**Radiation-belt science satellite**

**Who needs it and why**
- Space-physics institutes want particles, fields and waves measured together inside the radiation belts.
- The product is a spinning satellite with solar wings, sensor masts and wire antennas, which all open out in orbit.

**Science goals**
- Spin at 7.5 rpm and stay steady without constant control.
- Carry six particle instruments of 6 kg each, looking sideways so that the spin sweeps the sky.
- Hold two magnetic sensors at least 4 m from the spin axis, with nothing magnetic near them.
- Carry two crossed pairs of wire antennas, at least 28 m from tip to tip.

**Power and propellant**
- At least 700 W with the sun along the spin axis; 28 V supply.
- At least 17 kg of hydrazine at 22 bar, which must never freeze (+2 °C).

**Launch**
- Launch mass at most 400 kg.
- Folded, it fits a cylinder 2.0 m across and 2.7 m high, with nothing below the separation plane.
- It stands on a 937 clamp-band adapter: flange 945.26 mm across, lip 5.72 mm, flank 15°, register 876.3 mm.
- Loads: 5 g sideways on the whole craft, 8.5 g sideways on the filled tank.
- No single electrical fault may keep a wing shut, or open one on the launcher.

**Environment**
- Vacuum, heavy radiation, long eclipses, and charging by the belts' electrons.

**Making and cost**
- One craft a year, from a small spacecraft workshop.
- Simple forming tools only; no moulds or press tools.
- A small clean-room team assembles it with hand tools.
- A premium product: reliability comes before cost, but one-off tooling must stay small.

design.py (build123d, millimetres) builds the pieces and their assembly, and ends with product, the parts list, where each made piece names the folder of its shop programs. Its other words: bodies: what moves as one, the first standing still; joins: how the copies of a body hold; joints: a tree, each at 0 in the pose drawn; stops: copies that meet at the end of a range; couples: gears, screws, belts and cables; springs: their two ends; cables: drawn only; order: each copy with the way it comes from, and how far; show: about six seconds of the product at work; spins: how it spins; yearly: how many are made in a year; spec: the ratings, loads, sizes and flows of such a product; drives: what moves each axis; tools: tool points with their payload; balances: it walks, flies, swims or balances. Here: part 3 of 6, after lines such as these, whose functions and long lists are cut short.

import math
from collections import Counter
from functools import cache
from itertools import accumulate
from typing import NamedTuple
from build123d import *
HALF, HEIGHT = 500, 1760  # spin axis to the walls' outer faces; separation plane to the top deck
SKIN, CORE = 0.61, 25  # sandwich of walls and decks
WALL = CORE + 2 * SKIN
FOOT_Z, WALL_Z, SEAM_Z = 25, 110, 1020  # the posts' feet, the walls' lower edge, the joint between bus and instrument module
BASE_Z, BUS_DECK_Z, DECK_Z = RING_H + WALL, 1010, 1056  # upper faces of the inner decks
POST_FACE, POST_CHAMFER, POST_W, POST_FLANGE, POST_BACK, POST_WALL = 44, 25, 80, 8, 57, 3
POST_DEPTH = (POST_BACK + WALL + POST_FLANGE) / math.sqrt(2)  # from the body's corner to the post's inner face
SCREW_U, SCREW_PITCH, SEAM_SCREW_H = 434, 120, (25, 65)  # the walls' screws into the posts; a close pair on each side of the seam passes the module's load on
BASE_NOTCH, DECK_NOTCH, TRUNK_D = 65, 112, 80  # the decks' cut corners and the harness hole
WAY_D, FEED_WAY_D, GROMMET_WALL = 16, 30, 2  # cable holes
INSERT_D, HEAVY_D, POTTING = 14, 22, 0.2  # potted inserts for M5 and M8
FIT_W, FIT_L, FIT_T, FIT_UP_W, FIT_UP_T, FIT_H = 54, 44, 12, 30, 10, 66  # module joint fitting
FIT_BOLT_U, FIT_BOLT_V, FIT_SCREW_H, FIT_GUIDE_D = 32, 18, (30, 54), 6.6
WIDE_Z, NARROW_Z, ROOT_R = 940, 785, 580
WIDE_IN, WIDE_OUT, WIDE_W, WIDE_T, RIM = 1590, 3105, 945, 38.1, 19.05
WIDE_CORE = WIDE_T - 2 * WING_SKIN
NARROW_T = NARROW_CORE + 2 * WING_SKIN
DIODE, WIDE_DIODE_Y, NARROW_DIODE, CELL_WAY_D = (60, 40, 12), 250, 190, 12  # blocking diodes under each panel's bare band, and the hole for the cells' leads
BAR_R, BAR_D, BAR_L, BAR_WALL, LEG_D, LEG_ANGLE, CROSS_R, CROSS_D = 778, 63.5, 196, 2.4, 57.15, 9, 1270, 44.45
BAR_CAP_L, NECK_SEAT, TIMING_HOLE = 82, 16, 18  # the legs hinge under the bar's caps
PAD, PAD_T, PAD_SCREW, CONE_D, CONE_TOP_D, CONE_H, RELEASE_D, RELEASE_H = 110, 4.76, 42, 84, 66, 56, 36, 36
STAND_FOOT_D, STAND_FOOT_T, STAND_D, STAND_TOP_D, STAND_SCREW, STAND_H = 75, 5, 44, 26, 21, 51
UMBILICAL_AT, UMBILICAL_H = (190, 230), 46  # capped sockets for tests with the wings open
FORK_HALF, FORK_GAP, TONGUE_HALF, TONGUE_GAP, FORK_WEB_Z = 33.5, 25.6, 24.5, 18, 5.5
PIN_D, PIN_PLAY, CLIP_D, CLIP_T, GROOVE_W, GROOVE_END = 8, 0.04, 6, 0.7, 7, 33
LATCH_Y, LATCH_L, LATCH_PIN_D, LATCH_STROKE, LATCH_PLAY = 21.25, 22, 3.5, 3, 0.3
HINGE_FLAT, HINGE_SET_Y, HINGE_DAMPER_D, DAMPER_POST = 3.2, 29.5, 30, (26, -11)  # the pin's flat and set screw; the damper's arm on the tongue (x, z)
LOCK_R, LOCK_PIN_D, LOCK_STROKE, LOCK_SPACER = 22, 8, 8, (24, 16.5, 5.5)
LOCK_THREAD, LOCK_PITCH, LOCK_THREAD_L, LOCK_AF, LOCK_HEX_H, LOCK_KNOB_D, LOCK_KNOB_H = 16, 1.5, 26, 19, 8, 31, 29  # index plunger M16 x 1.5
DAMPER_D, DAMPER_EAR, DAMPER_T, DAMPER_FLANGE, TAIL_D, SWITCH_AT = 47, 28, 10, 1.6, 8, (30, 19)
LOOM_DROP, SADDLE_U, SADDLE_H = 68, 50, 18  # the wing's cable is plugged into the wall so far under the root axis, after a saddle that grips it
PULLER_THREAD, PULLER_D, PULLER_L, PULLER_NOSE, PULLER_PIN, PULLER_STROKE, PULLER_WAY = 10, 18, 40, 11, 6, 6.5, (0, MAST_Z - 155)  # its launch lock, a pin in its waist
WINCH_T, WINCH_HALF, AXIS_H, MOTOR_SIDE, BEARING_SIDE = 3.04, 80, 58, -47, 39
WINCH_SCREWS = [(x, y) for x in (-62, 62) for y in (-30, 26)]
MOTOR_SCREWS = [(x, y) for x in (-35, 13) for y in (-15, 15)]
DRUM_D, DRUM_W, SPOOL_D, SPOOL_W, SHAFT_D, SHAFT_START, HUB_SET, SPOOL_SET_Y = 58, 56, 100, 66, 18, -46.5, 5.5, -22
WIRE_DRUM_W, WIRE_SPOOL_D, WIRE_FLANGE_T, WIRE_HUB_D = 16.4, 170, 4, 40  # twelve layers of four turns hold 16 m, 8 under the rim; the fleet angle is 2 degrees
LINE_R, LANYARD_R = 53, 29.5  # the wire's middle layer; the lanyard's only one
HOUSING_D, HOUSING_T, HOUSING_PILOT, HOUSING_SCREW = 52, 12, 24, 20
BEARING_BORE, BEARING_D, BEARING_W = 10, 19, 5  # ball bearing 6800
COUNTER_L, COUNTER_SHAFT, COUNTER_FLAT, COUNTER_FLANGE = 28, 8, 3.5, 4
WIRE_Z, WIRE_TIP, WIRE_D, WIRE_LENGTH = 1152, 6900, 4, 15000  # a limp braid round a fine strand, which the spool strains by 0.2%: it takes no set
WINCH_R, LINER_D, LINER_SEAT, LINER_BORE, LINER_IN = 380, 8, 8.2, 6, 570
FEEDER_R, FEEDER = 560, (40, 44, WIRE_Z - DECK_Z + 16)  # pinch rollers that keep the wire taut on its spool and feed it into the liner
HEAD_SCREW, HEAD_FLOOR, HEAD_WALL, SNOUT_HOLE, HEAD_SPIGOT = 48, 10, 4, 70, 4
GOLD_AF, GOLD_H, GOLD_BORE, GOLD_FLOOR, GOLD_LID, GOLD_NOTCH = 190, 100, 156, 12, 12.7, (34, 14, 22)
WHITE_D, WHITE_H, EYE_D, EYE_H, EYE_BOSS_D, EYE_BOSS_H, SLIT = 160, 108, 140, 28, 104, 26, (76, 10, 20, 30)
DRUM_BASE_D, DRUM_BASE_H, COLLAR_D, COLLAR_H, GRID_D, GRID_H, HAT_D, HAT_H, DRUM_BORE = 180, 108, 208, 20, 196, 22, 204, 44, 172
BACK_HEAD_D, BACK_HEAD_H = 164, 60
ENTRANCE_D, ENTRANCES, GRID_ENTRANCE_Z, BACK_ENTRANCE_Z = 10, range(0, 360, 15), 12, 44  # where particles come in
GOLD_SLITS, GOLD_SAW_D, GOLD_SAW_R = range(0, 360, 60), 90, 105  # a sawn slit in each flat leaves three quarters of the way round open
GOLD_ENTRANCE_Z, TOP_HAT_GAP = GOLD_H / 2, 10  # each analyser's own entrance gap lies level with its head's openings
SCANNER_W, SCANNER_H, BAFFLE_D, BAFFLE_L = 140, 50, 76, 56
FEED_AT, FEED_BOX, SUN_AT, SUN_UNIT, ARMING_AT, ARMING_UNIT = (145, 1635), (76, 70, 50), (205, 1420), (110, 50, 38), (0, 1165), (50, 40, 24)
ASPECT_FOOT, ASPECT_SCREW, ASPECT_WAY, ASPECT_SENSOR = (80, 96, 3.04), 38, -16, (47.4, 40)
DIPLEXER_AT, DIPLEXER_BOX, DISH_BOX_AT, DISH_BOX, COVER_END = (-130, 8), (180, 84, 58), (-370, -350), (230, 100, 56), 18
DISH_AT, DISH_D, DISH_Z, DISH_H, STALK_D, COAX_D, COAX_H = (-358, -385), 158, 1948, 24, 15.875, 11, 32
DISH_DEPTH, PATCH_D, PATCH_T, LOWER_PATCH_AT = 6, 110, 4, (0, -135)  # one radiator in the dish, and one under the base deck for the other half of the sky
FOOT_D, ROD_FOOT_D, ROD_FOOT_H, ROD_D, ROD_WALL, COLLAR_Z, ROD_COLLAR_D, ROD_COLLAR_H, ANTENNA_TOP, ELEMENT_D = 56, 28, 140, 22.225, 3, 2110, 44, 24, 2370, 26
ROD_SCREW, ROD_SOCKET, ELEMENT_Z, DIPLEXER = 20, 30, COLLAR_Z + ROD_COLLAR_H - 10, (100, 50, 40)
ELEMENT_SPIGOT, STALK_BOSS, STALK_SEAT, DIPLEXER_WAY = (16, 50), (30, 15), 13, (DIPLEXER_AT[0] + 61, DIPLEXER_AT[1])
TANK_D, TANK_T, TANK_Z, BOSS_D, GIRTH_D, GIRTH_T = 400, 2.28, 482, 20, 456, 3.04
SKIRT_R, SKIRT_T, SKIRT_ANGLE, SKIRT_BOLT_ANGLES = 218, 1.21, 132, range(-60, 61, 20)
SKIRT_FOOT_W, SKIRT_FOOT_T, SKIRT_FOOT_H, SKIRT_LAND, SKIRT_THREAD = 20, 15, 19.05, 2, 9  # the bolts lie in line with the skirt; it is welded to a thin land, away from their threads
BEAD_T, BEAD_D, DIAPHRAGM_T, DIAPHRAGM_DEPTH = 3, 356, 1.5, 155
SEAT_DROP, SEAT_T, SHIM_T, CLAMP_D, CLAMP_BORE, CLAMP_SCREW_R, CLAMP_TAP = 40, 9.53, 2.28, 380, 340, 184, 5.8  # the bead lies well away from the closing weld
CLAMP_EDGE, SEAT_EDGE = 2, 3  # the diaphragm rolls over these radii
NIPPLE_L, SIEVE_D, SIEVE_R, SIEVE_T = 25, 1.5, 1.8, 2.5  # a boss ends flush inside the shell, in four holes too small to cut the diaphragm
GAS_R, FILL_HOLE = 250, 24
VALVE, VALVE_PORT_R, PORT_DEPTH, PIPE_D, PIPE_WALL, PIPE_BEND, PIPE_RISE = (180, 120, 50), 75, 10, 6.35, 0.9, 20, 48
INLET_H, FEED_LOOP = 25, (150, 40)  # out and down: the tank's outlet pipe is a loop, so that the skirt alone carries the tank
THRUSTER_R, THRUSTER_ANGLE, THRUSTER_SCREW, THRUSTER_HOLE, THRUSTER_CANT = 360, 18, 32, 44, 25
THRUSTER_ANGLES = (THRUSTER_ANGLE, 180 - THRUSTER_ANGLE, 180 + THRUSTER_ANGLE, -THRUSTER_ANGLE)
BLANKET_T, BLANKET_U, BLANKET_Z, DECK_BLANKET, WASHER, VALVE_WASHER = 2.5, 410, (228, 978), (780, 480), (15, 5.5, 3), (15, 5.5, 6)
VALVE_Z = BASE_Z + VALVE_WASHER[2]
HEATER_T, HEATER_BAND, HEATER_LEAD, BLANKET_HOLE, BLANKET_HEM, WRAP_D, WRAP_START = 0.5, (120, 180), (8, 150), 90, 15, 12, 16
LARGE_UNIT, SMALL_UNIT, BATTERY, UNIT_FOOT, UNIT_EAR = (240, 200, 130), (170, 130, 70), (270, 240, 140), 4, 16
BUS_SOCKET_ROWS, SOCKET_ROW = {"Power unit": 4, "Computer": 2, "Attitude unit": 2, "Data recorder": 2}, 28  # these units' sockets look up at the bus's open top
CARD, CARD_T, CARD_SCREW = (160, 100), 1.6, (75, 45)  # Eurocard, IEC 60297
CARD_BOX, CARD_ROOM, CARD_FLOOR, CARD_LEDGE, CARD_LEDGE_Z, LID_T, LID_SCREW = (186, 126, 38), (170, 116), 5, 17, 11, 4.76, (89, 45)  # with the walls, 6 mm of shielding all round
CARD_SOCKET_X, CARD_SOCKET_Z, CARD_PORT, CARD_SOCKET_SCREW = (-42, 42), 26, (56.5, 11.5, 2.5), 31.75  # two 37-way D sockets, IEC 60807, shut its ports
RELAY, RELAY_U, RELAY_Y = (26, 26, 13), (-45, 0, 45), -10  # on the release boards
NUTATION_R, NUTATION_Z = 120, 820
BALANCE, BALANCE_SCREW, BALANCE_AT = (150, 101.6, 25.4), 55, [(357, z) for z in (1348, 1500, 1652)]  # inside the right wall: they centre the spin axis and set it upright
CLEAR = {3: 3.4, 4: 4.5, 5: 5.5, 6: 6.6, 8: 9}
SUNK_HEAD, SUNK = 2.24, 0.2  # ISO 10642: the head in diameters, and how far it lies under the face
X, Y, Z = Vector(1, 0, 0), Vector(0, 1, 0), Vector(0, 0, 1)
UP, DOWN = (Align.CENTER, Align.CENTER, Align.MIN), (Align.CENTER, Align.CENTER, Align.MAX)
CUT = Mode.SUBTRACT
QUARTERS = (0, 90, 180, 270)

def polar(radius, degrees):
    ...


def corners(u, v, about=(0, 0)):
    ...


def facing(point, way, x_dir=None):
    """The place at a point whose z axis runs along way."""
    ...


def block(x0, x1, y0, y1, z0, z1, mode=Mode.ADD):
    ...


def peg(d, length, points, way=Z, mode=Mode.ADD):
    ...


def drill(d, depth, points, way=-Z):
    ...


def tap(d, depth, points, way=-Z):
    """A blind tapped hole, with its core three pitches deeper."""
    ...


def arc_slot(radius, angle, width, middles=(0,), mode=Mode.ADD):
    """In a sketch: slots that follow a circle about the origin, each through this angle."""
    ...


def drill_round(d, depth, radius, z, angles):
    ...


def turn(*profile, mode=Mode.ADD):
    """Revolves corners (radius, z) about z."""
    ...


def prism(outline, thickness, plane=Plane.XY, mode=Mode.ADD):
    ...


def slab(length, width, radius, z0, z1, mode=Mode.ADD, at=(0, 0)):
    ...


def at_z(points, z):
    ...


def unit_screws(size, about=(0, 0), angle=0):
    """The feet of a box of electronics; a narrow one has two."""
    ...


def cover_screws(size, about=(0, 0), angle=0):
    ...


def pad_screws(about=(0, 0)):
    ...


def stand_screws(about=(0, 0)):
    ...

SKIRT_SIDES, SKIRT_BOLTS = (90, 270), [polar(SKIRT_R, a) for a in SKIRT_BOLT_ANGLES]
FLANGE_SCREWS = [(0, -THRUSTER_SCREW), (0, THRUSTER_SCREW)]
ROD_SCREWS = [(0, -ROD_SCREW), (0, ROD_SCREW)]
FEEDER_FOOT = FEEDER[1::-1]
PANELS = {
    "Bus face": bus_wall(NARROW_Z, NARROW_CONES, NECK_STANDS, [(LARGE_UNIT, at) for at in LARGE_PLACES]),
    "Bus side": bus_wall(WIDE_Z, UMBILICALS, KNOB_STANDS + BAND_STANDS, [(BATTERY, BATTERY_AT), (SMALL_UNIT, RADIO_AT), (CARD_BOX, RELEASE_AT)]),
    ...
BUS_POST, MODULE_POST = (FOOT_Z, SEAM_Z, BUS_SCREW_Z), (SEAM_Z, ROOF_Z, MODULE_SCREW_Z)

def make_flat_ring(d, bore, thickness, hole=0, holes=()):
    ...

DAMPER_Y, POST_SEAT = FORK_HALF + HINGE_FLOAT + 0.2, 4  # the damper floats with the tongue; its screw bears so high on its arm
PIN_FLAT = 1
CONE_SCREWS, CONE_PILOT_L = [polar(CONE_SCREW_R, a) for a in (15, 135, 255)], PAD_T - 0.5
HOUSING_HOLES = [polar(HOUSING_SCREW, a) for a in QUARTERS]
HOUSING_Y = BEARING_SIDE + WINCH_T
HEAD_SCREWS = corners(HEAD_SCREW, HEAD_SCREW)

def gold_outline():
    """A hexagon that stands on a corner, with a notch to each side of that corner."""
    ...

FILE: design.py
@cache
def make_gold_shield():
    outline = gold_outline()
    with BuildPart() as shield:
        extrude(outline, GOLD_H)
        drill(GOLD_BORE, GOLD_H - GOLD_FLOOR, [(0, 0, GOLD_H)])
        drill(SNOUT_HOLE, GOLD_FLOOR, [(0, 0, 0)], Z)
        drill(5, GOLD_FLOOR, at_z(HEAD_SCREWS, 0), Z)
        drill(GOLD_SAW_D, TOP_HAT_GAP, [(*polar(GOLD_SAW_R, a), GOLD_ENTRANCE_Z + TOP_HAT_GAP / 2) for a in GOLD_SLITS])
    return shield.part


@cache
def make_gold_lid():
    outline = gold_outline()
    with BuildPart() as lid:
        extrude(outline, GOLD_LID)
    return lid.part


@cache
def make_eye():
    """The gold face of the white sensor, with its two entrance slits."""
    inside, top = WHITE_D / 2 - HEAD_WALL - 0.05, EYE_H + EYE_BOSS_H
    with BuildPart() as eye:
        turn((EYE_BOSS_D / 2 - 5, -HEAD_SPIGOT), (inside - 0.5, -HEAD_SPIGOT), (inside, 0.5 - HEAD_SPIGOT), (inside, 0), (inside + 2, 0), (inside + 2, 2), (EYE_D / 2, 2), (EYE_D / 2, EYE_H - 3), (EYE_D / 2 - 3, EYE_H),
             (EYE_BOSS_D / 2, EYE_H), (EYE_BOSS_D / 2, top - 3), (EYE_BOSS_D / 2 - 3, top), (0, top), (0, top - 5), (EYE_BOSS_D / 2 - 5, top - 5))
        length, width, offset_, angle = SLIT
        with BuildSketch(Plane.XY.offset(top)):
            for s in (-1, 1):
                with Locations((s * offset_, -6)):
                    SlotOverall(length - 16, width, rotation=90 - s * angle)
        extrude(amount=-5, mode=CUT)
    return eye.part


@cache
def make_drum_ring(d, height, entrances=()):
    """One storey of the black drum; its spigot sits in the storey below."""
    r, inside = d / 2, DRUM_BORE / 2
    with BuildPart() as ring:
        turn((inside - 4, -HEAD_SPIGOT), (inside - 0.55, -HEAD_SPIGOT), (inside - 0.05, 0.5 - HEAD_SPIGOT), (inside - 0.05, 0), (r - 1, 0), (r, 1), (r, height - 1), (r - 1, height), (inside, height), (inside, 6), (inside - 4, 6))
        drill_round(ENTRANCE_D, r - inside + 1, r, GRID_ENTRANCE_Z, entrances)
    return ring.part


@cache
def make_head_cap(d, bore, height, edge):
    r, inside = d / 2, bore / 2 - 0.05
    with BuildPart() as cap:
        turn((inside - 4, -HEAD_SPIGOT), (inside - 0.5, -HEAD_SPIGOT), (inside, 0.5 - HEAD_SPIGOT), (inside, 0), (r, 0), (r, height), (0, height), (0, height - 4), (inside - 4, height - 4))
        fillet(cap.edges().filter_by(GeomType.CIRCLE).group_by(Axis.Z)[-1], edge)
    return cap.part


DRUM_HAT, BACK_CAP = (HAT_D, DRUM_BORE, HAT_H, 10), (BACK_HEAD_D, BACK_HEAD_D - 2 * HEAD_WALL, 10, 4)


@cache
def make_scanner_housing():
    with BuildPart() as housing:
        slab(SCANNER_W, SCANNER_W, 16, 0, SCANNER_H)
        slab(SCANNER_W - 12, 2 * HEAD_SCREW - 18, 9, 0, SCANNER_H - 6, CUT)
        drill(BAFFLE_D - 12, 6, [(0, 0, SCANNER_H)])
        tap(5, 14, at_z(HEAD_SCREWS, 0), Z)
    return housing.part


@cache
def make_baffle():
    r, spigot = BAFFLE_D / 2, BAFFLE_D / 2 - 6.05
    with BuildPart() as baffle:
        turn((spigot - 6, -6), (spigot - 0.5, -6), (spigot, -5.5), (spigot, 0), (r, 0), (r, BAFFLE_L), (r - 2, BAFFLE_L), (spigot - 6, 4))
    return baffle.part


@cache
def make_aspect_foot():
    length, width, t = ASPECT_FOOT
    with BuildPart() as foot:
        slab(length, width, 12, 0, t)
        drill(CLEAR[5], t, [(0, s * ASPECT_SCREW, t) for s in (-1, 1)])
        drill(WAY_D, t, [(ASPECT_WAY, 0, t)])
    return foot.part


@cache
def make_cover(size, ports, stalk=None):
    """A box of the antenna feed, open below. ports: (mouth, way) of its cable holes."""
    length, width, height = size
    with BuildPart() as cover:
        slab(length, width, 6, 0, height)
        chamfer(cover.edges().group_by(Axis.Z)[-1], 2)
        slab(length - 2 * COVER_END, width - 8, 9, 0, height - 5, CUT)
        tap(5, 12, at_z(cover_screws(size), 0), Z)
        for mouth, way in ports:
            drill(COAX_D + 0.5, COVER_END + 2, [mouth], way)
        if stalk:
            peg(*STALK_BOSS, [(*stalk, height)], -Z)
            drill(STALK_D + 0.125, STALK_SEAT, [(*stalk, height)])
            drill(8, STALK_BOSS[1], [(*stalk, height)])
    return cover.part


DIPLEXER_COVER = (DIPLEXER_BOX, (((-DIPLEXER_BOX[0] / 2, 0, COAX_H), (1, 0, 0)),))
DISH_COVER = (DISH_BOX, (((DISH_BOX[0] / 2, 0, COAX_H), (-1, 0, 0)),), (DISH_AT[1] - DISH_BOX_AT[1], DISH_BOX_AT[0] - DISH_AT[0]))
FEED_PORTS = [(u, FEED_BOX[1] / 2, COAX_H) for u in (-7, 7)]
FEED_COVER = (FEED_BOX, tuple((port, (0, -1, 0)) for port in FEED_PORTS))
STALK_FOOT = HEIGHT + DISH_BOX[2] - STALK_SEAT
STALK_L = DISH_Z - DISH_H + 10 - STALK_FOOT


@cache
def make_dish():
    r, hub = DISH_D / 2, STALK_D / 2 + 0.0625
    with BuildPart() as dish:
        turn((hub, 0), (14, 0), (r - 2, DISH_H - 8), (r, DISH_H - 6), (r, DISH_H), (r - 5, DISH_H), (r - 22, DISH_H - DISH_DEPTH), (3, DISH_H - DISH_DEPTH), (3, 10), (hub, 10))
    return dish.part


@cache
def make_rod_foot():
    socket = ROD_D / 2 + 0.05
    with BuildPart() as foot:
        turn((5.5, 0), (FOOT_D / 2, 0), (FOOT_D / 2, 16), (ROD_FOOT_D / 2, ROD_FOOT_H), (socket, ROD_FOOT_H), (socket, ROD_FOOT_H - ROD_SOCKET), (5.5, ROD_FOOT_H - ROD_SOCKET))
        tap(5, 11, at_z(ROD_SCREWS, 0), Z)
    return foot.part


ROD_L = COLLAR_Z + 10 - (HEIGHT + ROD_FOOT_H - ROD_SOCKET)


@cache
def make_rod_collar():
    r, socket, seat, bore = ROD_COLLAR_D / 2, ROD_D / 2 + 0.05, ELEMENT_D / 2 + 0.05, ELEMENT_SPIGOT[0] / 2 + 0.25
    with BuildPart() as collar:
        turn((socket, 0), (socket + 3, 0), (r, 12), (r, ROD_COLLAR_H - 2), (r - 2, ROD_COLLAR_H), (seat, ROD_COLLAR_H), (seat, ROD_COLLAR_H - 10), (bore, ROD_COLLAR_H - 10), (bore, 10), (socket, 10))
    return collar.part


@cache
def make_element():
    """Its spigot reaches through the collar into the rod."""
    with BuildPart() as element:
        peg(ELEMENT_D, ANTENNA_TOP - ELEMENT_Z, [(0, 0, 0)])
        chamfer(element.edges().filter_by(GeomType.CIRCLE).group_by(Axis.Z)[-1], 1)
        peg(*ELEMENT_SPIGOT, [(0, 0, 0)], -Z)
    return element.part


# Propulsion

@cache
def make_tank_half():
    with BuildPart() as half:
        Sphere(TANK_D / 2)
        Sphere(TANK_D / 2 - TANK_T, mode=CUT)
        split(bisect_by=Plane.XY)
        drill(BOSS_D, TANK_D, [(0, 0, 0)], Z)
    return half.part


SIEVE = [polar(SIEVE_R, a) for a in QUARTERS]
BOSS_END = -2.5

@cache
def make_tank_boss():
    r, socket = BOSS_D / 2 - 0.03, PIPE_D / 2 + 0.025
    with BuildPart() as boss:
        turn((0, BOSS_END), (r, BOSS_END), (r, 8), (5, 13), (5, NIPPLE_L), (socket, NIPPLE_L), (socket, NIPPLE_L - PORT_DEPTH), (2.75, NIPPLE_L - PORT_DEPTH), (2.75, BOSS_END + SIEVE_T), (0, BOSS_END + SIEVE_T))
        drill(SIEVE_D, SIEVE_T, at_z(SIEVE, BOSS_END), Z)
    return boss.part


@cache
def make_tank_wrap(inside, thickness, low, high, lead=False):
    """A belt of the sphere round a tank half, between two heights."""
    with BuildPart() as wrap:
        with BuildSketch(Plane.XZ):
            Circle(inside + thickness)
            Circle(inside, mode=CUT)
            Polygon((0, 0), (2 * math.sqrt(inside ** 2 - low ** 2), 2 * low), (TANK_D, TANK_D), (2 * math.sqrt(inside ** 2 - high ** 2), 2 * high), align=None, mode=Mode.INTERSECT)
        revolve(axis=Axis.Z)
        if lead:
            drill(HEATER_LEAD[0], TANK_D, [(0, 0, HEATER_LEAD[1])], -X)
    return wrap.part


TANK_HEATER = (TANK_D / 2, HEATER_T, *HEATER_BAND)
TANK_BLANKET = (TANK_D / 2 + HEATER_T, BLANKET_T, BLANKET_HEM, math.sqrt(TANK_D ** 2 - BLANKET_HOLE ** 2) / 2, True)


CLAMP_SCREWS = tuple(polar(CLAMP_SCREW_R, a) for a in range(0, 360, 15))


@cache
def make_diaphragm_seat():
    r = math.sqrt((TANK_D / 2 - TANK_T) ** 2 - (SEAT_DROP + SEAT_T) ** 2) - 0.1
    with BuildPart() as seat:
        turn((CLAMP_BORE / 2, 0), (r, 0), (r, SEAT_T), (CLAMP_BORE / 2, SEAT_T))
        fillet(seat.edges().filter_by(GeomType.CIRCLE).group_by(Axis.Z)[-1].sort_by(SortBy.RADIUS)[0], SEAT_EDGE)
        tap(4, CLAMP_TAP, at_z(CLAMP_SCREWS, SEAT_T))  # blind, so that no gas passes the bead
    return seat.part


def make_diaphragm_shim():
    return make_flat_ring(CLAMP_D, BEAD_D + 4, SHIM_T, CLEAR[4], CLAMP_SCREWS)


@cache
def make_diaphragm_ring():
    with BuildPart() as ring:
        turn((CLAMP_BORE / 2, 0), (CLAMP_D / 2, 0), (CLAMP_D / 2, GIRTH_T), (CLAMP_BORE / 2, GIRTH_T))
        fillet(ring.edges().filter_by(GeomType.CIRCLE).group_by(Axis.Z)[0].sort_by(SortBy.RADIUS)[0], CLAMP_EDGE)
        drill(CLEAR[4], GIRTH_T, at_z(CLAMP_SCREWS, GIRTH_T))
    return ring.part


@cache
def make_diaphragm():
    """Keeps the gas from the outlet. It lies low, as in the empty tank, and turns over when the tank is filled."""
    r = CLAMP_BORE / 2 - 0.05  # its shoulder lies in the seat
    with BuildPart() as diaphragm:
        with BuildSketch(Plane.XZ):
            Ellipse(r, DIAPHRAGM_DEPTH)
            Ellipse(r - DIAPHRAGM_T, DIAPHRAGM_DEPTH - DIAPHRAGM_T, mode=CUT)
            Rectangle(r + 1, r + 1, align=(Align.MIN, Align.MAX), mode=Mode.INTERSECT)
        revolve(axis=Axis.Z)
        turn((r - 3, -BEAD_T / 2), (BEAD_D / 2, -BEAD_T / 2), (BEAD_D / 2, BEAD_T / 2), (r - 3, BEAD_T / 2))
    return diaphragm.part


def make_girth_ring():
    return make_flat_ring(GIRTH_D, TANK_D + 0.2, GIRTH_T)


SKIRT_H = TANK_Z - GIRTH_T - SKIRT_FOOT_H - BASE_Z


@cache
def make_tank_skirt():
    """One half of it, about +x."""
    with BuildPart() as skirt:
        with BuildSketch(Plane.XZ.rotated((0, 0, -SKIRT_ANGLE / 2))):
            with Locations((SKIRT_R, SKIRT_H / 2)):
                Rectangle(SKIRT_T, SKIRT_H)
        revolve(axis=Axis.Z, revolution_arc=SKIRT_ANGLE)
    return skirt.part


@cache
def make_skirt_foot():
    with BuildPart() as foot:
        with BuildSketch():
            arc_slot(SKIRT_R, SKIRT_ANGLE, SKIRT_FOOT_W)
        extrude(amount=SKIRT_FOOT_T)
        with BuildSketch():
            arc_slot(SKIRT_R, SKIRT_ANGLE, SKIRT_LAND)
        extrude(amount=SKIRT_FOOT_H)
        tap(8, SKIRT_THREAD, at_z(SKIRT_BOLTS, 0), Z)
    return foot.part


PORT_Z, GAS_Z = VALVE_Z + VALVE[2] - PORT_DEPTH, TANK_Z + TANK_D / 2 + NIPPLE_L - PORT_DEPTH
OUTLET_Z, INLET_Z = 2 * TANK_Z - GAS_Z, VALVE_Z + INLET_H
FUEL_PIPE, GAS_PIPE = (((0, 0), (0, PIPE_RISE), (span, PIPE_RISE), (span, -drop)) for span, drop in ((THRUSTER_R - VALVE_PORT_R, 0), (GAS_R, GAS_Z - PORT_Z)))
FEED_PIPE = ((0, 0), (0, FEED_LOOP[1]), (FEED_LOOP[0], FEED_LOOP[1]), (FEED_LOOP[0], OUTLET_Z - INLET_Z), (VALVE[1] / 2 - PORT_DEPTH, OUTLET_Z - INLET_Z))


@cache
def make_pipe(route, d=PIPE_D, bore=PIPE_D - 2 * PIPE_WALL):
    with BuildPart() as pipe:
        with BuildLine(Plane.XZ):
            FilletPolyline(*route, radius=PIPE_BEND)
        with BuildSketch(Plane.XY.offset(route[0][1])):
            Circle(d / 2)
            Circle(bore / 2, mode=CUT)
        sweep()
    return pipe.part


def make_pipe_wrap(route):
    """Heater tape and blanket, wound on a pipe from weld to weld."""
    last = Vector(route[-1]) + (Vector(route[-2]) - Vector(route[-1])).normalized() * WRAP_START
    return make_pipe(((0, WRAP_START), *route[1:-1], (last.X, last.Y)), WRAP_D, PIPE_D + 0.05)


@cache
def make_balance_weight():
    with BuildPart() as weight:
        Box(*BALANCE, align=UP)
        drill(CLEAR[5], BALANCE[2], [(s * BALANCE_SCREW, 0, 0) for s in (-1, 1)], Z)
    return weight.part


# Card boxes

CARD_PORTS = [(x, CARD_BOX[1] / 2, CARD_SOCKET_Z) for x in CARD_SOCKET_X]
CARD_PORT_SCREWS = [(x + s * CARD_SOCKET_SCREW, y, z) for x, y, z in CARD_PORTS for s in (-1, 1)]
CARD_WALL = (CARD_BOX[1] - CARD_ROOM[1]) / 2


@cache
def make_card_box():
    length, width, height = CARD_BOX
    with BuildPart() as box:
        slab(length + 2 * UNIT_EAR, width, 6, 0, UNIT_FOOT)
        slab(length, width, 6, UNIT_FOOT, height)
        slab(*CARD_ROOM, 7, CARD_LEDGE_Z, height, CUT)
        slab(CARD_ROOM[0] - 2 * CARD_LEDGE, CARD_ROOM[1], 7, CARD_FLOOR, height, CUT)
        with BuildSketch(*[Plane(port, X, -Y) for port in CARD_PORTS]):
            RectangleRounded(*CARD_PORT)
        extrude(amount=CARD_WALL, mode=CUT)
        drill(3, CARD_WALL, CARD_PORT_SCREWS, -Y)
        drill(CLEAR[5], UNIT_FOOT, at_z(unit_screws(CARD_BOX), UNIT_FOOT))
        drill(3, CARD_LEDGE_Z, at_z(corners(*CARD_SCREW), CARD_LEDGE_Z))
        tap(3, 9, at_z(corners(*LID_SCREW), height))
    return box.part


@cache
def make_card_lid():
    with BuildPart() as lid:
        slab(*CARD_BOX[:2], 6, 0, LID_T)
        drill(CLEAR[3], LID_T, at_z(corners(*LID_SCREW), LID_T))
    return lid.part


@cache
def make_card():
    with BuildPart() as card:
        Box(*CARD, CARD_T, align=UP)
        drill(3.2, CARD_T, at_z(corners(*CARD_SCREW), CARD_T))
    return card.part


# Bought parts

CAP_HEAD = {3: (5.5, 2.5), 4: (7, 3), 5: (8.5, 4), 6: (10, 5), 8: (13, 6)}  # ISO 4762: head, key


def hex_socket(key, top, depth):
    with BuildSketch(Plane.XY.offset(top), mode=Mode.PRIVATE) as socket:
        RegularPolygon(key / 2, 6, major_radius=False)
    extrude(socket.sketch, -depth, mode=CUT)


@cache
def make_cap_screw(d, length):
    head, key = CAP_HEAD[d]
    with BuildPart() as screw:
        turn((0, -length), (d / 2 - 0.5, -length), (d / 2, 0.5 - length), (d / 2, 0), (head / 2, 0), (head / 2, d), (0, d))
        hex_socket(key, d, d / 2)
    return screw.part


@cache
def make_button_screw(d, length):  # ISO 7380
    with BuildPart() as screw:
        turn((0, -length), (0.4 * d, -length), (d / 2, 0.1 * d - length), (d / 2, 0), (0.95 * d, 0), (0.95 * d, 0.08 * d), (0.76 * d, 0.34 * d), (0.42 * d, 0.55 * d), (0, 0.55 * d))
        hex_socket({3: 2, 5: 3, 6: 4, 8: 5}[d], 0.55 * d, 0.36 * d)
    return screw.part


@cache
def make_sunk_screw(d, length):  # ISO 10642
    head = SUNK_HEAD * d / 2
    with BuildPart() as screw:
        turn((0, -length), (0.4 * d, -length), (d / 2, 0.1 * d - length), (d / 2, d / 2 - head), (head, 0), (0, 0))
        hex_socket({3: 2, 4: 2.5, 5: 3}[d], 0, 0.37 * d)
    return screw.part


@cache
def make_set_screw(d, length):  # ISO 4026
    with BuildPart() as screw:
        turn((0, -length), (d / 2 - 0.5, -length), (d / 2, 0.5 - length), (d / 2, 0), (0, 0))
        hex_socket(d / 2, 0, 2)
    return screw.part


@cache
def make_nut(d, across, height):
    with BuildPart() as nut:
        with BuildSketch():
            RegularPolygon(across / 2, 6, major_radius=False)
            Circle(d / 2, mode=CUT)
        extrude(amount=height)
    return nut.part


@cache
def make_dowel(d, length):  # ISO 2338
    with BuildPart() as dowel:
        turn((0, 0), (0.4 * d, 0), (d / 2, 0.1 * d), (d / 2, length - 0.1 * d), (0.4 * d, length), (0, length))
    return dowel.part


@cache
def make_e_clip():  # DIN 6799 6
    with BuildPart() as clip:
        peg(12, CLIP_T, [(0, 0, 0)])
        drill(CLIP_D, CLIP_T, [(0, 0, CLIP_T)])
        prism([(0, -2.6), (7, -3.2), (7, 3.2), (0, 2.6)], CLIP_T, mode=CUT)
    return clip.part


@cache
def make_bush(bore, length, flange):
    with BuildPart() as bush:
        turn((bore / 2, 1 - length), (bore / 2 + 0.8, 1 - length), (bore / 2 + 1, 1.6 - length), (bore / 2 + 1, 0), (flange / 2, 0), (flange / 2, 1), (bore / 2, 1))
    return bush.part


PLAIN_BUSH_L = 6


@cache
def make_plain_bush(bore, length):
    with BuildPart() as bush:
        turn((bore / 2, -length), (bore / 2 + 0.8, -length), (bore / 2 + 1, 0.6 - length), (bore / 2 + 1, 0), (bore / 2, 0))
    return bush.part


@cache
def make_sleeve(d, bore, length):
    with BuildPart() as sleeve:
        turn((bore / 2, 0), (d / 2, 0), (d / 2, length), (bore / 2, length))
    return sleeve.part


GROMMETS = {"Cable grommet": (WAY_D, WALL), "Feed grommet": (FEED_WAY_D, WALL), "Trunk grommet": (TRUNK_D, WALL), "Wide grommet": (CELL_WAY_D, WIDE_T), "Narrow grommet": (CELL_WAY_D, NARROW_T),
            "Neck grommet": (TIMING_HOLE, BAR_D)}


def make_grommet(name):
    hole, length = GROMMETS[name]
    return make_sleeve(hole - POTTING, hole - 2 * GROMMET_WALL, length)


@cache
def make_saddle():
    with BuildPart() as saddle:
        block(-6, 6, -9, 9, 0, SADDLE_H)
        peg(18, 12, [(-6, 0, SADDLE_H)], X)
        drill(11, 12, [(-6, 0, SADDLE_H)], X)
    return saddle.part


@cache
def make_wall_socket(hole, thread_d):
    """A round bulkhead connector; its flange lies on z = 0."""
    with BuildPart() as socket:
        r = (hole - POTTING) / 2
        turn((0, -WALL), (r, -WALL), (r, 0), (r + 5, 0), (r + 5, 2), (thread_d / 2, 2), (thread_d / 2, 12), (0, 12))
    return socket.part


@cache
def make_round_plug(d, thread_d, height):
    with BuildPart() as plug_:
        turn((thread_d / 2, 2), (d / 2, 2), (d / 2, height - 1), (d / 2 - 1, height), (0, height), (0, 13), (thread_d / 2, 13))
    return plug_.part


@cache
def make_umbilical():
    r, top = CONE_TOP_D / 2, PAD_T + UMBILICAL_H
    with BuildPart() as socket:
        slab(PAD, PAD, 8, 0, PAD_T)
        turn((0, PAD_T), (CONE_D / 2, PAD_T), (CONE_D / 2, PAD_T + 4), (r, PAD_T + 16), (r, top - 3), (r - 3, top), (0, top))
        drill(CLEAR[5], PAD_T, at_z(pad_screws(), PAD_T))
    return socket.part


@cache
def make_puller():
    """Its shoulder is z = 0, and its pin comes out toward -z."""
    with BuildPart() as puller:
        r, bore = PULLER_THREAD / 2, PULLER_PIN / 2 + 0.03
        turn((bore, -PULLER_NOSE), (r - 0.8, -PULLER_NOSE), (r, 0.8 - PULLER_NOSE), (r, 0), (PULLER_D / 2, 0), (PULLER_D / 2, PULLER_L), (0, PULLER_L), (0, 20), (bore + 1, 20), (bore + 1, 18 - PULLER_STROKE), (bore, 18 - PULLER_STROKE))
    return puller.part


@cache
def make_puller_pin():
    """As it is when fired."""
    r, tip = PULLER_PIN / 2, -PULLER_NOSE - 0.4
    with BuildPart() as pin:
        turn((0, tip), (r - 0.5, tip), (r, tip + 0.5), (r, 18), (r + 0.95, 18), (r + 0.95, 20), (0, 20))
    return pin.part


@cache
def make_feeder():
    """The wire runs through it toward -y."""
    (length, width, height), line = FEEDER, WIRE_Z - DECK_Z
    with BuildPart() as feeder:
        slab(width + 2 * UNIT_EAR, length, 5, 0, UNIT_FOOT)
        slab(width, length, 5, UNIT_FOOT, height)
        drill(CLEAR[5], UNIT_FOOT, at_z(unit_screws(FEEDER_FOOT), UNIT_FOOT))
        drill(LINER_BORE, length, [(0, length / 2, line)], -Y)
        drill(LINER_SEAT, FEEDER_R + length / 2 - LINER_IN, [(0, -length / 2, line)], Y)
        with Locations(facing((0, length / 2, line), -Y)):
            Cone(9, LINER_BORE / 2, 10, align=UP, mode=CUT)
    return feeder.part


@cache
def make_latch_body():
    r = LATCH_PIN_D / 2
    with BuildPart() as body:
        turn((r + 0.05, 0), (3.2, 0), (4, -0.8), (4, 0.8 - LATCH_L), (3.2, -LATCH_L), (0, -LATCH_L), (0, -16.6), (r + 0.64, -16.6), (r + 0.64, -1.2), (r + 0.05, -1.2))
        hex_socket(2.5, 2.5 - LATCH_L, 2.5)
    return body.part


@cache
def make_latch_pin():
    r = LATCH_PIN_D / 2
    with BuildPart() as pin:
        turn((0, LATCH_STROKE), (r, LATCH_STROKE), (r, -1.2), (r + 0.56, -1.2), (r + 0.56, -2.8), (0, -2.8))
        fillet(pin.edges().filter_by(GeomType.CIRCLE).group_by(Axis.Z)[-1], r - 0.2)
    return pin.part


@cache
def make_lock_body():
    with BuildPart() as body:
        Cylinder(LOCK_THREAD / 2, LOCK_THREAD_L, align=DOWN)
        chamfer(body.edges().group_by(Axis.Z)[0], 0.9)
        with BuildSketch():
            RegularPolygon(LOCK_AF / 2, 6, major_radius=False)
        extrude(amount=LOCK_HEX_H)
        Cylinder(LOCK_PIN_D / 2 + 0.03, 4 * LOCK_THREAD_L, mode=CUT)
    return body.part


@cache
def make_lock_pin():
    tip, low, r, h = -LOCK_THREAD_L - LOCK_STROKE, LOCK_HEX_H + 0.3, LOCK_KNOB_D / 2, LOCK_KNOB_H
    with BuildPart() as pin:
        peg(LOCK_PIN_D, low + 1 - tip, [(0, 0, tip)])
        chamfer(pin.edges().group_by(Axis.Z)[0], 0.5)
        with BuildSketch(Plane.XZ):
            with BuildLine():
                neck = Spline((0.62 * r, low), (0.94 * r, low + 0.55 * h), tangents=((-0.1, 1), (1, 0.9)))
                rim = ThreePointArc(neck @ 1, (r, low + 0.65 * h), (0.93 * r, low + 0.76 * h))
                crown = Spline(rim @ 1, (0, low + h), tangents=((-0.6, 0.5), (-1, 0)))
                Polyline(crown @ 1, (0, low), neck @ 0)
            make_face()
        revolve(axis=Axis.Z)
    return pin.part


def damper_drum(d):
    room = d / 2 - 3.4
    turn((0, 0), (d / 2, 0), (d / 2, DAMPER_T), (0, DAMPER_T))
    turn((0, 0), (7.05, 0), (7.05, 2), (room, 2), (room, DAMPER_T - 2), (7.05, DAMPER_T - 2), (7.05, DAMPER_T), (0, DAMPER_T), mode=CUT)


@cache
def make_damper_case():
    with BuildPart() as case:
        with BuildSketch():
            SlotCenterToCenter(2 * DAMPER_EAR, 13)
        extrude(amount=DAMPER_FLANGE)
        damper_drum(DAMPER_D)
        drill(CLEAR[4], DAMPER_FLANGE, [(s * DAMPER_EAR, 0, DAMPER_FLANGE) for s in (-1, 1)])
    return case.part


@cache
def make_hinge_damper_case():
    """Its torque arm ends in a post that reaches past the fork to the tongue."""
    post, length = DAMPER_POST[::-1], DAMPER_Y - TONGUE_HALF
    with BuildPart() as case:
        with BuildSketch():
            SlotCenterPoint((post[0] / 2, post[1] / 2), post, 8)
        extrude(amount=DAMPER_FLANGE)
        damper_drum(HINGE_DAMPER_D)
        peg(7, length, [(*post, 0)], -Z)
        peg(7, POST_SEAT, [(*post, 0)])
        drill(CLEAR[4], length + POST_SEAT, [(*post, POST_SEAT)])
    return case.part


@cache
def make_damper_rotor(d, flat):
    r = d / 2 - 3.5
    with BuildPart() as rotor:
        turn((TAIL_D / 2, 0.3), (7, 0.3), (7, 2.1), (r, 2.1), (r, DAMPER_T - 2.1), (7, DAMPER_T - 2.1), (7, DAMPER_T), (TAIL_D / 2, DAMPER_T))
        block(flat + 0.02, 5, -3.5, 3.5, 0.3, DAMPER_T)
    return rotor.part


SWITCH_L, LOCK_NUT_H = 36, 4


@cache
def make_switch():
    """A sealed plunger switch in an M8 sleeve, as pressed: the plunger's tip is z = 0."""
    with BuildPart() as switch:
        turn((0, 0), (2, 0), (2, -0.6), (4, -0.6), (4, -26), (5, -26), (5, -SWITCH_L), (0, -SWITCH_L))
    return switch.part


MOTOR_TAGS = (-100, 0, -16.5)


@cache
def make_gear_motor():
    with BuildPart() as motor:
        slab(58, 40, 3, -33, 0, at=(-11, 0))
        peg(13, 1, [(0, 0, 0)])
        peg(31.5, 52, [(-40, 0, MOTOR_TAGS[2])], -X)
        block(MOTOR_TAGS[0], -92, -11, 11, MOTOR_TAGS[2] - 4, MOTOR_TAGS[2] + 4)  # the plug on its tags
        drill(8.1, 34, [(0, 0, 1)])
        drill(4, 6, at_z(MOTOR_SCREWS, 0))
    return motor.part


@cache
def make_motor_shaft():
    with BuildPart() as shaft:
        turn((0, -33), (4, -33), (4, 14.6), (3.6, 15), (0, 15))
        block(3, 5, -4, 4, 3, 15, CUT)
    return shaft.part


@cache
def make_counter_case():
    with BuildPart() as case:
        with BuildSketch():
            SlotOverall(HOUSING_D, 12, rotation=90)
        extrude(amount=COUNTER_FLANGE)
        peg(31, COUNTER_L, [(0, 0, 0)])
        drill(16, 20, [(0, 0, 0)], Z)
        drill(CLEAR[3], COUNTER_FLANGE, at_z(HOUSING_HOLES[1::2], COUNTER_FLANGE))
    return case.part


def unit_plugs(size):
    """Middles of a unit's D-type sockets along its lid."""
    count = int(size[0] // 70)
    return [(k - (count - 1) / 2) * 60 for k in range(count)]


@cache
def make_unit(size, plugs=True):
    length, width, height = size
    with BuildPart() as unit:
        slab(length + 2 * UNIT_EAR, width, 5, 0, UNIT_FOOT)
        slab(length, width, 5, UNIT_FOOT, height)
        drill(CLEAR[5], UNIT_FOOT, at_z(unit_screws(size), UNIT_FOOT))
        for u in unit_plugs(size) * plugs:
            prism([(u - 27, 6), (u - 25, -6), (u + 25, -6), (u + 27, 6)], 8, Plane.XY.offset(height))
        if not plugs:
            peg(min(width, length) - 16, 4, [(0, 0, height)])  # window or cap
    return unit.part


def bus_unit_plugs(name):
    """Middles of the sockets on the side that looks up, along it and out from its base."""
    rows = BUS_SOCKET_ROWS[name]
    return [(u, LARGE_UNIT[2] / 2 + (k - (rows - 1) / 2) * SOCKET_ROW) for k in range(rows) for u in unit_plugs(LARGE_UNIT)]


@cache
def make_bus_unit(name):
    length, width, height = LARGE_UNIT
    with BuildPart() as unit:
        slab(length + 2 * UNIT_EAR, width, 5, 0, UNIT_FOOT)
        slab(length, width, 5, UNIT_FOOT, height)
        drill(CLEAR[5], UNIT_FOOT, at_z(unit_screws(LARGE_UNIT), UNIT_FOOT))
        for u, h in bus_unit_plugs(name):
            prism([(u - 27, 6 - h), (u - 25, -6 - h), (u + 25, -6 - h), (u + 27, 6 - h)], 8, Plane((0, width / 2, 0), X, Y))
    return unit.part


CARD_SOCKET_FLANGE, CARD_SOCKET_NOSE = 1, 7


@cache
def make_card_socket():
    """Its flange lies on z = 0."""
    with BuildPart() as socket:
        slab(69.4, 12.6, 1, 0, CARD_SOCKET_FLANGE)
        slab(CARD_PORT[0] - 0.5, CARD_PORT[1] - 0.5, CARD_PORT[2], -CARD_WALL, 0)
        prism([(-27.5, 4), (-26, -4), (26, -4), (27.5, 4)], CARD_SOCKET_NOSE)
        drill(3.1, CARD_SOCKET_FLANGE, [(s * CARD_SOCKET_SCREW, 0, CARD_SOCKET_FLANGE) for s in (-1, 1)])
    return socket.part


PORT_ANGLES = (*THRUSTER_ANGLES, 180)  # four outlets, and the fill line
VALVE_PORTS = [polar(VALVE_PORT_R, a) for a in PORT_ANGLES]


@cache
def make_valve_module():
    length, width, height = VALVE
    with BuildPart() as valve:
        slab(length + 2 * UNIT_EAR, width, 5, 0, UNIT_FOOT)
        slab(length, width, 5, UNIT_FOOT, height)
        drill(CLEAR[5], UNIT_FOOT, at_z(unit_screws(VALVE), UNIT_FOOT))
        drill(PIPE_D + 0.05, PORT_DEPTH, at_z(VALVE_PORTS, height))
        drill(PIPE_D + 0.05, PORT_DEPTH, [(0, width / 2, INLET_H)], -Y)
        drill(4.5, width / 2 + 3, [(0, width / 2, INLET_H)], -Y)
        drill(4.5, height - INLET_H + 3, at_z(VALVE_PORTS, height))
        for a in PORT_ANGLES:
            drill(4, VALVE_PORT_R, [(0, 0, INLET_H)], Vector(*polar(1, a), 0))
    return valve.part


CHAMBER = Pos(0, 0, -52) * Rot(180 + THRUSTER_CANT, 0, 0)


@cache
def make_thruster():
    """The valve stands on the deck; chamber and nozzle hang under it, canted toward +y to change the spin."""
    with BuildPart() as thruster:
        with BuildSketch():
            SlotCenterToCenter(2 * THRUSTER_SCREW, 20, rotation=90)
            Circle(THRUSTER_HOLE / 2 + 3)
        extrude(amount=UNIT_FOOT)
        peg(32, VALVE[2], [(0, 0, 0)])
        peg(10, 44, [(0, 0, 0)], -Z)
        with Locations(CHAMBER.position):
            Sphere(12)
        with Locations(CHAMBER):
            Cone(3, 9, 32, align=UP)
            Cone(1, 8, 32, align=UP, mode=CUT)
        drill(CLEAR[5], UNIT_FOOT, at_z(FLANGE_SCREWS, UNIT_FOOT))
        drill(PIPE_D + 0.05, PORT_DEPTH, [(0, 0, VALVE[2])])
        drill(4.5, VALVE[2] + 54, [(0, 0, VALVE[2])])
    return thruster.part


@cache
def make_fill_valve():
    """Stands on the base deck; its capped nipple is reached from below, inside the launch ring."""
    with BuildPart() as valve:
        with BuildSketch():
            SlotCenterToCenter(2 * THRUSTER_SCREW, 20, rotation=90)
            Circle(FILL_HOLE / 2 + 3)
        extrude(amount=UNIT_FOOT)
        turn((0, -WALL - 12), (8, -WALL - 12), (8, 0), (11, 0), (11, VALVE[2]), (0, VALVE[2]))
        with BuildSketch(Plane.XY.offset(-WALL - 12)):
            RegularPolygon(8.5, 6, major_radius=False)
        extrude(amount=-14)
        drill(CLEAR[5], UNIT_FOOT, at_z(FLANGE_SCREWS, UNIT_FOOT))
        drill(PIPE_D + 0.05, PORT_DEPTH, [(0, 0, VALVE[2])])
    return valve.part


ANALYSER, SCANNER, SENSOR_FLANGE, FLUXGATE, COIL_BASE_T = (76, 160, 220), (76, 100, 140), 8, (70, 60, 45), 3


@cache
def make_sensor(size, reach, sideways=False):
    """An instrument behind a wall: its flange lies on z = 0, and its snout reaches into the head, as far as the head's openings."""
    r, eye = SNOUT_HOLE / 2 - 2, WALL + reach
    with BuildPart() as sensor:
        slab(2 * HEAD_SCREW + 24, 2 * HEAD_SCREW + 24, 8, -SENSOR_FLANGE, 0)
        slab(*size[:2], 8, -SENSOR_FLANGE - size[2], -SENSOR_FLANGE)
        if sideways:  # a top hat: particles enter the gap all round, and its electrodes turn them down the snout
            low, high = eye - TOP_HAT_GAP / 2, eye + TOP_HAT_GAP / 2
            turn((0, 0), (r, 0), (r, low), (r / 2, low), (r / 4, high), (r, high), (r, high + 3), (0, high + 3))
        else:
            turn((0, 0), (r, 0), (r, eye), (r - 2, eye), (r - 6, eye - 6), (0, eye - 6))
        block(-20, 20, -6, 6, -SENSOR_FLANGE - size[2] - 8, -SENSOR_FLANGE - size[2])  # socket
        drill(CLEAR[5], SENSOR_FLANGE, at_z(HEAD_SCREWS, 0))
    return sensor.part


@cache
def make_nutation_damper():
    with BuildPart() as damper:
        with Locations((0, 0, 12)):
            Torus(NUTATION_R, 10)
        for s in (-1, 1):
            block(s * (NUTATION_R - 14), s * (NUTATION_R + 28), -12, 12, 0, UNIT_FOOT)
            drill(CLEAR[5], UNIT_FOOT, [(s * (NUTATION_R + 20), 0, UNIT_FOOT)])
    return damper.part


@cache
def make_search_coil():
    with BuildPart() as coil:
        slab(85, 85, 8, 0, COIL_BASE_T)
        peg(14, 95, [(0, 0, COIL_BASE_T)])
        peg(12, 95, [(-47.5, 0, 45)], X)
        peg(12, 95, [(0, -47.5, 60)], Y)
    return coil.part


@cache
def make_module(length, width, height):
    """A small potted part."""
    with BuildPart() as module:
        slab(length, width, 3, 0, height)
    return module.part


@cache
def make_cartridge(d, length):
    with BuildPart() as cartridge:
        turn((0, 0), (d / 2 - 0.5, 0), (d / 2, 0.5), (d / 2, length - 1), (d / 2 - 1, length), (0, length))
    return cartridge.part


@cache
def make_counter_hub():
    with BuildPart() as hub:
        turn((COUNTER_SHAFT / 2, 1), (7.95, 1), (7.95, 19.9), (COUNTER_SHAFT / 2, 19.9))
        block(COUNTER_FLAT + 0.02, 5, -2.5, 2.5, 5, 19.9)
    return hub.part


# Layout: where each copy stands, what it moves with, what joins it, and when it goes in

PLACES, BODIES, JOINS, GROUPS = {}, {"frame": []}, [], []
JOINTS, STOPS, SPRINGS, COUPLES, DRIVES, TOOLS, CABLES = [], [], [], [], [], [], []
HERE, FLIP, ALONG_Z = Location(), Rot(180, 0, 0), Rot(0, -90, 0)  # the last stands a tube upright
SIDES = {"right": 0, "back": 90, "left": 180, "front": 270}
WIDE_SIDES, NARROW_SIDES = ("right", "left"), ("back", "front")


def spot(frame, *point):
    return (frame * Pos(*point)).position


def listed(vector):
    return [round(c, 4) + 0 for c in vector]


def upright(angle, radius=HALF):
    """The frame of a wall: x runs across it, y is the height, z points out."""
    return Rot(0, 0, angle) * facing((radius, 0, 0), X, Y)


class Stage:
    """A run of assembly steps. Places and ways count in its frame."""

    def __init__(self, name, frame=HERE, body="frame"):
        GROUPS.append(name)
        self.name, self.frame, self.body, self.steps = f"{name} {GROUPS.count(name)}", frame, body, []

    def seen_from(self, frame, body="frame"):
        """The same run of steps, in another frame."""
        view = Stage(self.name, frame, body)
        view.steps = self.steps
        return view

    def point(self, *point):
        return listed(spot(self.frame, *point))

    def way(self, way):
        return listed(spot(self.frame, *way) - self.frame.position)

    def place(self, name, at=HERE, body=None):
        PLACES.setdefault(name, []).append(self.frame * at)
        copy = f"{name}-{len(PLACES[name])}"
        BODIES.setdefault(body or self.body, []).append(copy)
        return copy

    def step(self, copies, way=Z, travel=150, **words):
        self.steps.append({"put": copies, **(words or ({"from": self.way(way), "travel": travel} if self.steps else {}))})

    def put(self, name, at=HERE, way=Z, travel=150, body=None, **joins):
        """One copy. joins: the kind of join, and the copy or copies that it goes to."""
        copy = self.place(name, at, body)
        self.step([copy], way, travel)
        JOINS.extend([copy, other, kind] for kind, others in joins.items() for other in ([others] if isinstance(others, str) else others))
        return copy

    def many(self, name, places, way=Z, travel=150, **joins):
        copies = [self.place(name, at) for at in places]
        if copies:
            self.step(copies, way, travel)
        JOINS.extend([copy, other, kind] for kind, other in joins.items() for copy in copies)
        return copies

    def screw(self, name, points, way=Z, travel=60):
        return self.many(name, [facing(p, way) for p in points], way, travel)

    def sunk(self, name, mouths, way=Z):
        """Countersunk screws, by the mouths of their holes."""
        return self.screw(name, [Vector(p) - way * SUNK for p in mouths], way)

    def unit(self, fixed, moving, at, way, body, travel=80):
        """Both parts of a bought unit, of which one moves with another body."""
        copies = [self.place(fixed, at), self.place(moving, at, body)]
        self.step(copies, way, travel)
        return copies

    def add(self, stage, way=Z, travel=300, **words):
        self.steps.append({"group": stage.name, "steps": stage.steps})
        self.steps.append({"put": ["@" + stage.name], **(words or ({"from": self.way(way), "travel": travel} if len(self.steps) > 1 else {}))})

    def joint(self, name, kind, moves, at, axis, span, **words):
        JOINTS.append({"name": name, "type": kind, "on": self.body, "moves": moves, "at": self.point(*at), "axis": self.way(axis), "range": list(span), **words})


def sandwich(name, frame, body="frame"):
    """Bonds a panel. Its stage keeps the skins as .face and .back, and the core as .core."""
    panel, stage = PANELS[name], Stage(name, frame, body)
    t, c, mid = panel.skin, panel.core, Pos(0, panel.mid, 0)
    tapped = "Tapped insert" if c == CORE else "Long insert"
    stage.back = stage.put(f"{name} skin", mid * Pos(0, 0, -c - 2 * t))
    stage.core = stage.put(f"{name} core", mid * Pos(0, 0, -c - t), glue=stage.back)
    for insert, points in (("Through insert", panel.through), ("Heavy insert", panel.heavy), (tapped, panel.top)):
        stage.many(insert, [mid * Pos(u, v, -c - t) for u, v in points], travel=50, glue=stage.core)
    stage.many(tapped, [mid * Pos(u, v, -t) * FLIP for u, v in panel.under], travel=50, glue=stage.core)
    block_name, block_at = ("Wide hinge block", Pos(0, 0, -t) * FLIP) if c == WIDE_CORE else ("Narrow hinge block", Pos(0, 0, -c - t))
    stage.many(block_name, [Pos(u, v, 0) * Rot(0, 0, angle) * block_at for u, v, angle in panel.blocks], travel=50, glue=stage.back)
    stage.anchors = stage.many("Anchor block", [mid * Pos(u, v, -c - t) for u, v in panel.anchors], travel=50, glue=stage.back)
    for angle in sorted({a for u, v, a in panel.edge}):
        out = Vector(*polar(1, angle), 0)
        stage.many(tapped, [mid * facing(Vector(u, v, -t - c / 2) - out * CORE, out) for u, v, a in panel.edge if a == angle], out, 50, glue=stage.core)
    stage.face = stage.put(f"{name} skin", mid * Pos(0, 0, -t), glue=[stage.core, *stage.anchors])
    for grommet, (hole, length) in GROMMETS.items():
        stage.many(grommet, [mid * Pos(u, v, -length) for u, v, d in panel.ways if d == hole and math.isclose(length, c + 2 * t)], travel=50, glue=stage.core)
    return stage


def tiled_wall(name, angle, tiles_name):
    wall = sandwich(name, upright(angle))
    wall.put(tiles_name, Pos(0, PANELS[name].mid, 0), glue=wall.face)
    return wall


def behind(u, z):
    """The place on a wall's inner face."""
    return Pos(u, z, -WALL) * Rot(0, 180, 0)


def screw_down(stage, at, points, height=UNIT_FOOT, name="Screw M5x12"):
    stage.screw(name, [spot(at, u, v, height) for u, v in points], spot(at, 0, 0, 1) - at.position)


UNITS, UNIT_SIZES = {}, {}  # whatever cables are plugged into


def fit_unit(stage, name, size, at, key=None, screw="Screw M5x12"):
    UNITS[key or name], UNIT_SIZES[key or name] = stage.frame * at, size
    copy = stage.put(name, at, spot(at, 0, 0, 1) - at.position, 300)
    screw_down(stage, at, unit_screws(size), name=screw)
    return copy


def stand_off(wall, size, at):
    """Insulating washers under a unit's feet, and the unit's place on them."""
    wall.many("Thermal washer", [behind(*at) * Pos(u, v, 0) for u, v in unit_screws(size)], -Z, glue=wall.back)
    return behind(*at) * Pos(0, 0, WASHER[2])


def fit_switch(stage, at, wall, **words):
    """A switch is screwed in from behind a wall of this thickness, and locked by its nut."""
    switch = Stage("Switch", stage.frame * at)
    switch.put("Switch")
    switch.put("Nut M8", Pos(0, 0, -wall - LOCK_NUT_H))
    stage.add(switch, at.position - spot(at, 0, 0, 1), 100, **words)


def fit_card_box(stage, board, at, key, screw="Screw M5x12"):
    box = Stage("Card box", stage.frame * at)
    UNITS[key] = box.frame
    box.put("Card box")
    card = box.put(board, Pos(0, 0, CARD_LEDGE_Z))
    box.many("Inhibit relay", [Pos(u, RELAY_Y, CARD_LEDGE_Z + CARD_T) for u in RELAY_U if board == "Release board"], glue=card)
    box.screw("Screw M3x8", at_z(corners(*CARD_SCREW), CARD_LEDGE_Z + CARD_T))
    box.many("Card socket", [facing(port, Y, X) for port in CARD_PORTS], Y, 40)
    box.screw("Screw M3x6", [(x, y + CARD_SOCKET_FLANGE, z) for x, y, z in CARD_PORT_SCREWS], Y)
    box.put("Card lid", Pos(0, 0, CARD_BOX[2]))
    box.screw("Screw M3x12", at_z(corners(*LID_SCREW), CARD_BOX[2] + LID_T))
    stage.add(box, spot(at, 0, 0, 1) - at.position)
    screw_down(stage, at, unit_screws(CARD_BOX), name=screw)

def fit_winch(stage, at, name, travel, wire):
    """A gear motor turns the spool, and its worm holds it. travel: how far the line can come in and go out."""
    winch, reel, ratio = Stage("Winch", stage.frame * at), f"{name} reel", math.radians(LINE_R if wire else LANYARD_R)
    UNITS[f"{name} winch"] = winch.frame

    def along(y):
        return facing((0, y, AXIS_H), Y, X)

    winch.put("Winch frame")
    motor = winch.unit("Gear motor", "Gear motor shaft", along(MOTOR_SIDE - WINCH_T), -Y, reel)
    winch.screw("Screw M4x8", [(x, MOTOR_SIDE, AXIS_H + z) for x, z in MOTOR_SCREWS], Y, 30)
    spool = winch.put("Wire spool" if wire else "Spool", along(0), body=reel)
    shaft = winch.put("Spool shaft", along(SHAFT_START), Y, body=reel)
    winch.put("Set screw M4x6", facing((SHAFT_D / 2, SHAFT_START + HUB_SET, AXIS_H), X), X, body=reel)
    length = 12 if wire else 20
    winch.put(f"Set screw M6x{length}", facing((SHAFT_D / 2 - PIN_FLAT + length, SPOOL_SET_Y, AXIS_H), X), X, body=reel)
    housing = winch.put("Bearing housing", along(HOUSING_Y), Y)
    winch.screw("Screw M3x16", [(x, HOUSING_Y + HOUSING_T, AXIS_H + z) for x, z in HOUSING_HOLES[::2]], Y)
    outer, inner = winch.unit("Bearing outer ring", "Bearing inner ring", along(HOUSING_Y + HOUSING_T - BEARING_W), Y, reel)
    winch.unit("Turn counter", "Turn counter hub", along(HOUSING_Y + HOUSING_T), Y, reel)
    winch.screw("Screw M3x20", [(x, HOUSING_Y + HOUSING_T + COUNTER_FLANGE, AXIS_H + z) for x, z in HOUSING_HOLES[1::2]], Y)
    wound = winch.place("Wound wire", along(-WIRE_DRUM_W / 2), reel) if wire else winch.place("Wound lanyard", along(-3), reel)
    winch.step([wound], in_place="wound")
    JOINS.extend([[outer, housing, "press"], [inner, shaft, "press"], [wound, spool, "linked"]])
    stage.add(winch, spot(at, 0, 0, 1) - at.position)
    screw_down(stage, at, WINCH_SCREWS, WINCH_T)
    winch.joint(reel, "hinge", reel, (0, 0, AXIS_H), Y, [math.trunc(mm / ratio) for mm in travel])
    COUPLES.append({"follows": name, "drive": reel, "ratio": ratio, "cable": True})
    DRIVES.append({"joint": reel, "by": motor, "rated": 3.5, "peak": 7, "speed": 60, "brake": True})


def corner_post(name, angle, post):
    """A post with its joint fitting. Its frame stands in the body's corner."""
    stage, upper = Stage(name, Rot(0, 0, angle) * Pos(HALF, HALF, 0)), post is MODULE_POST
    inward, inner = -(X + Y).normalized(), -POST_DEPTH / math.sqrt(2)
    stage.put(name, Pos(0, 0, post[0]))
    stage.fitting = facing((inner, inner, SEAM_Z), Z if upper else -Z, inward)
    fitting = stage.put("Upper joint fitting" if upper else "Lower joint fitting", stage.fitting, inward)
    stage.screw("Screw M6x20", [spot(stage.fitting, FIT_UP_T, 0, h) for h in FIT_SCREW_H], inward)
    if upper:
        stage.nozzle = stage.put("Wire nozzle", facing((-POST_CHAMFER / 2, -POST_CHAMFER / 2, WIRE_Z), -inward), -inward)
        stage.put("Nut M16", facing((inner, inner, WIRE_Z), inward, Z), inward)
    else:
        stage.put("Dowel 6x20", stage.fitting * Pos(FIT_BOLT_U, 0, -10), press=fitting)
    return stage


def close_box(stage, walls, posts, screws):
    """Two walls go onto the decks, the posts behind their ends, and the other two walls last."""
    def screw_wall(side, points):
        frame = upright(SIDES[side])
        stage.screw("Button screw M5x35", [spot(frame, u, z, 0) for u, z in points], Vector(*polar(1, SIDES[side]), 0))

    for side in NARROW_SIDES:
        stage.add(walls[side], Vector(*polar(1, SIDES[side]), 0), 500)
        screw_wall(side, [p for p in screws if abs(p[0]) != SCREW_U])
    for angle, post in posts.items():
        stage.add(post, X if angle in (0, 270) else -X)
    for side in NARROW_SIDES:
        screw_wall(side, [p for p in screws if abs(p[0]) == SCREW_U])
    for side in WIDE_SIDES:
        stage.add(walls[side], Vector(*polar(1, SIDES[side]), 0), 500)
        screw_wall(side, screws)


def wing_frame(side):
    return Rot(0, 0, SIDES[side]) * Pos(0, 0, WIDE_Z if side in WIDE_SIDES else NARROW_Z)


def root_frame(side):
    return wing_frame(side) * Pos(ROOT_R, 0, 0) * (HERE if side in WIDE_SIDES else FLIP)


def hold_downs(wall, name, places):
    """Stands or cones, each over its release unit, which is only shut in. To change it, the hold-down comes off the wall; its countersunk screws centre it again."""
    # The ties are aramid cords from the release units to the tie screws, drawn to 2 kN. In flight they are cut, and here left out
    padded, seats = name == "Hold-down cone", []
    for at in places:
        hold = Stage("Hold-down", wall.frame * Pos(*at, 0))
        seats.append(hold.put(name, Pos(0, 0, PAD_T * padded)))
        if padded:
            hold.put("Hold-down pad", way=-Z)
            hold.sunk("Countersunk screw M4x12", at_z(CONE_SCREWS, 0), -Z)
        hold.put("Release unit", way=-Z)
        wall.add(hold)
        wall.sunk("Countersunk screw M5x16", at_z(pad_screws(at), PAD_T) if padded else at_z(stand_screws(at), STAND_FOOT_T))
    return seats
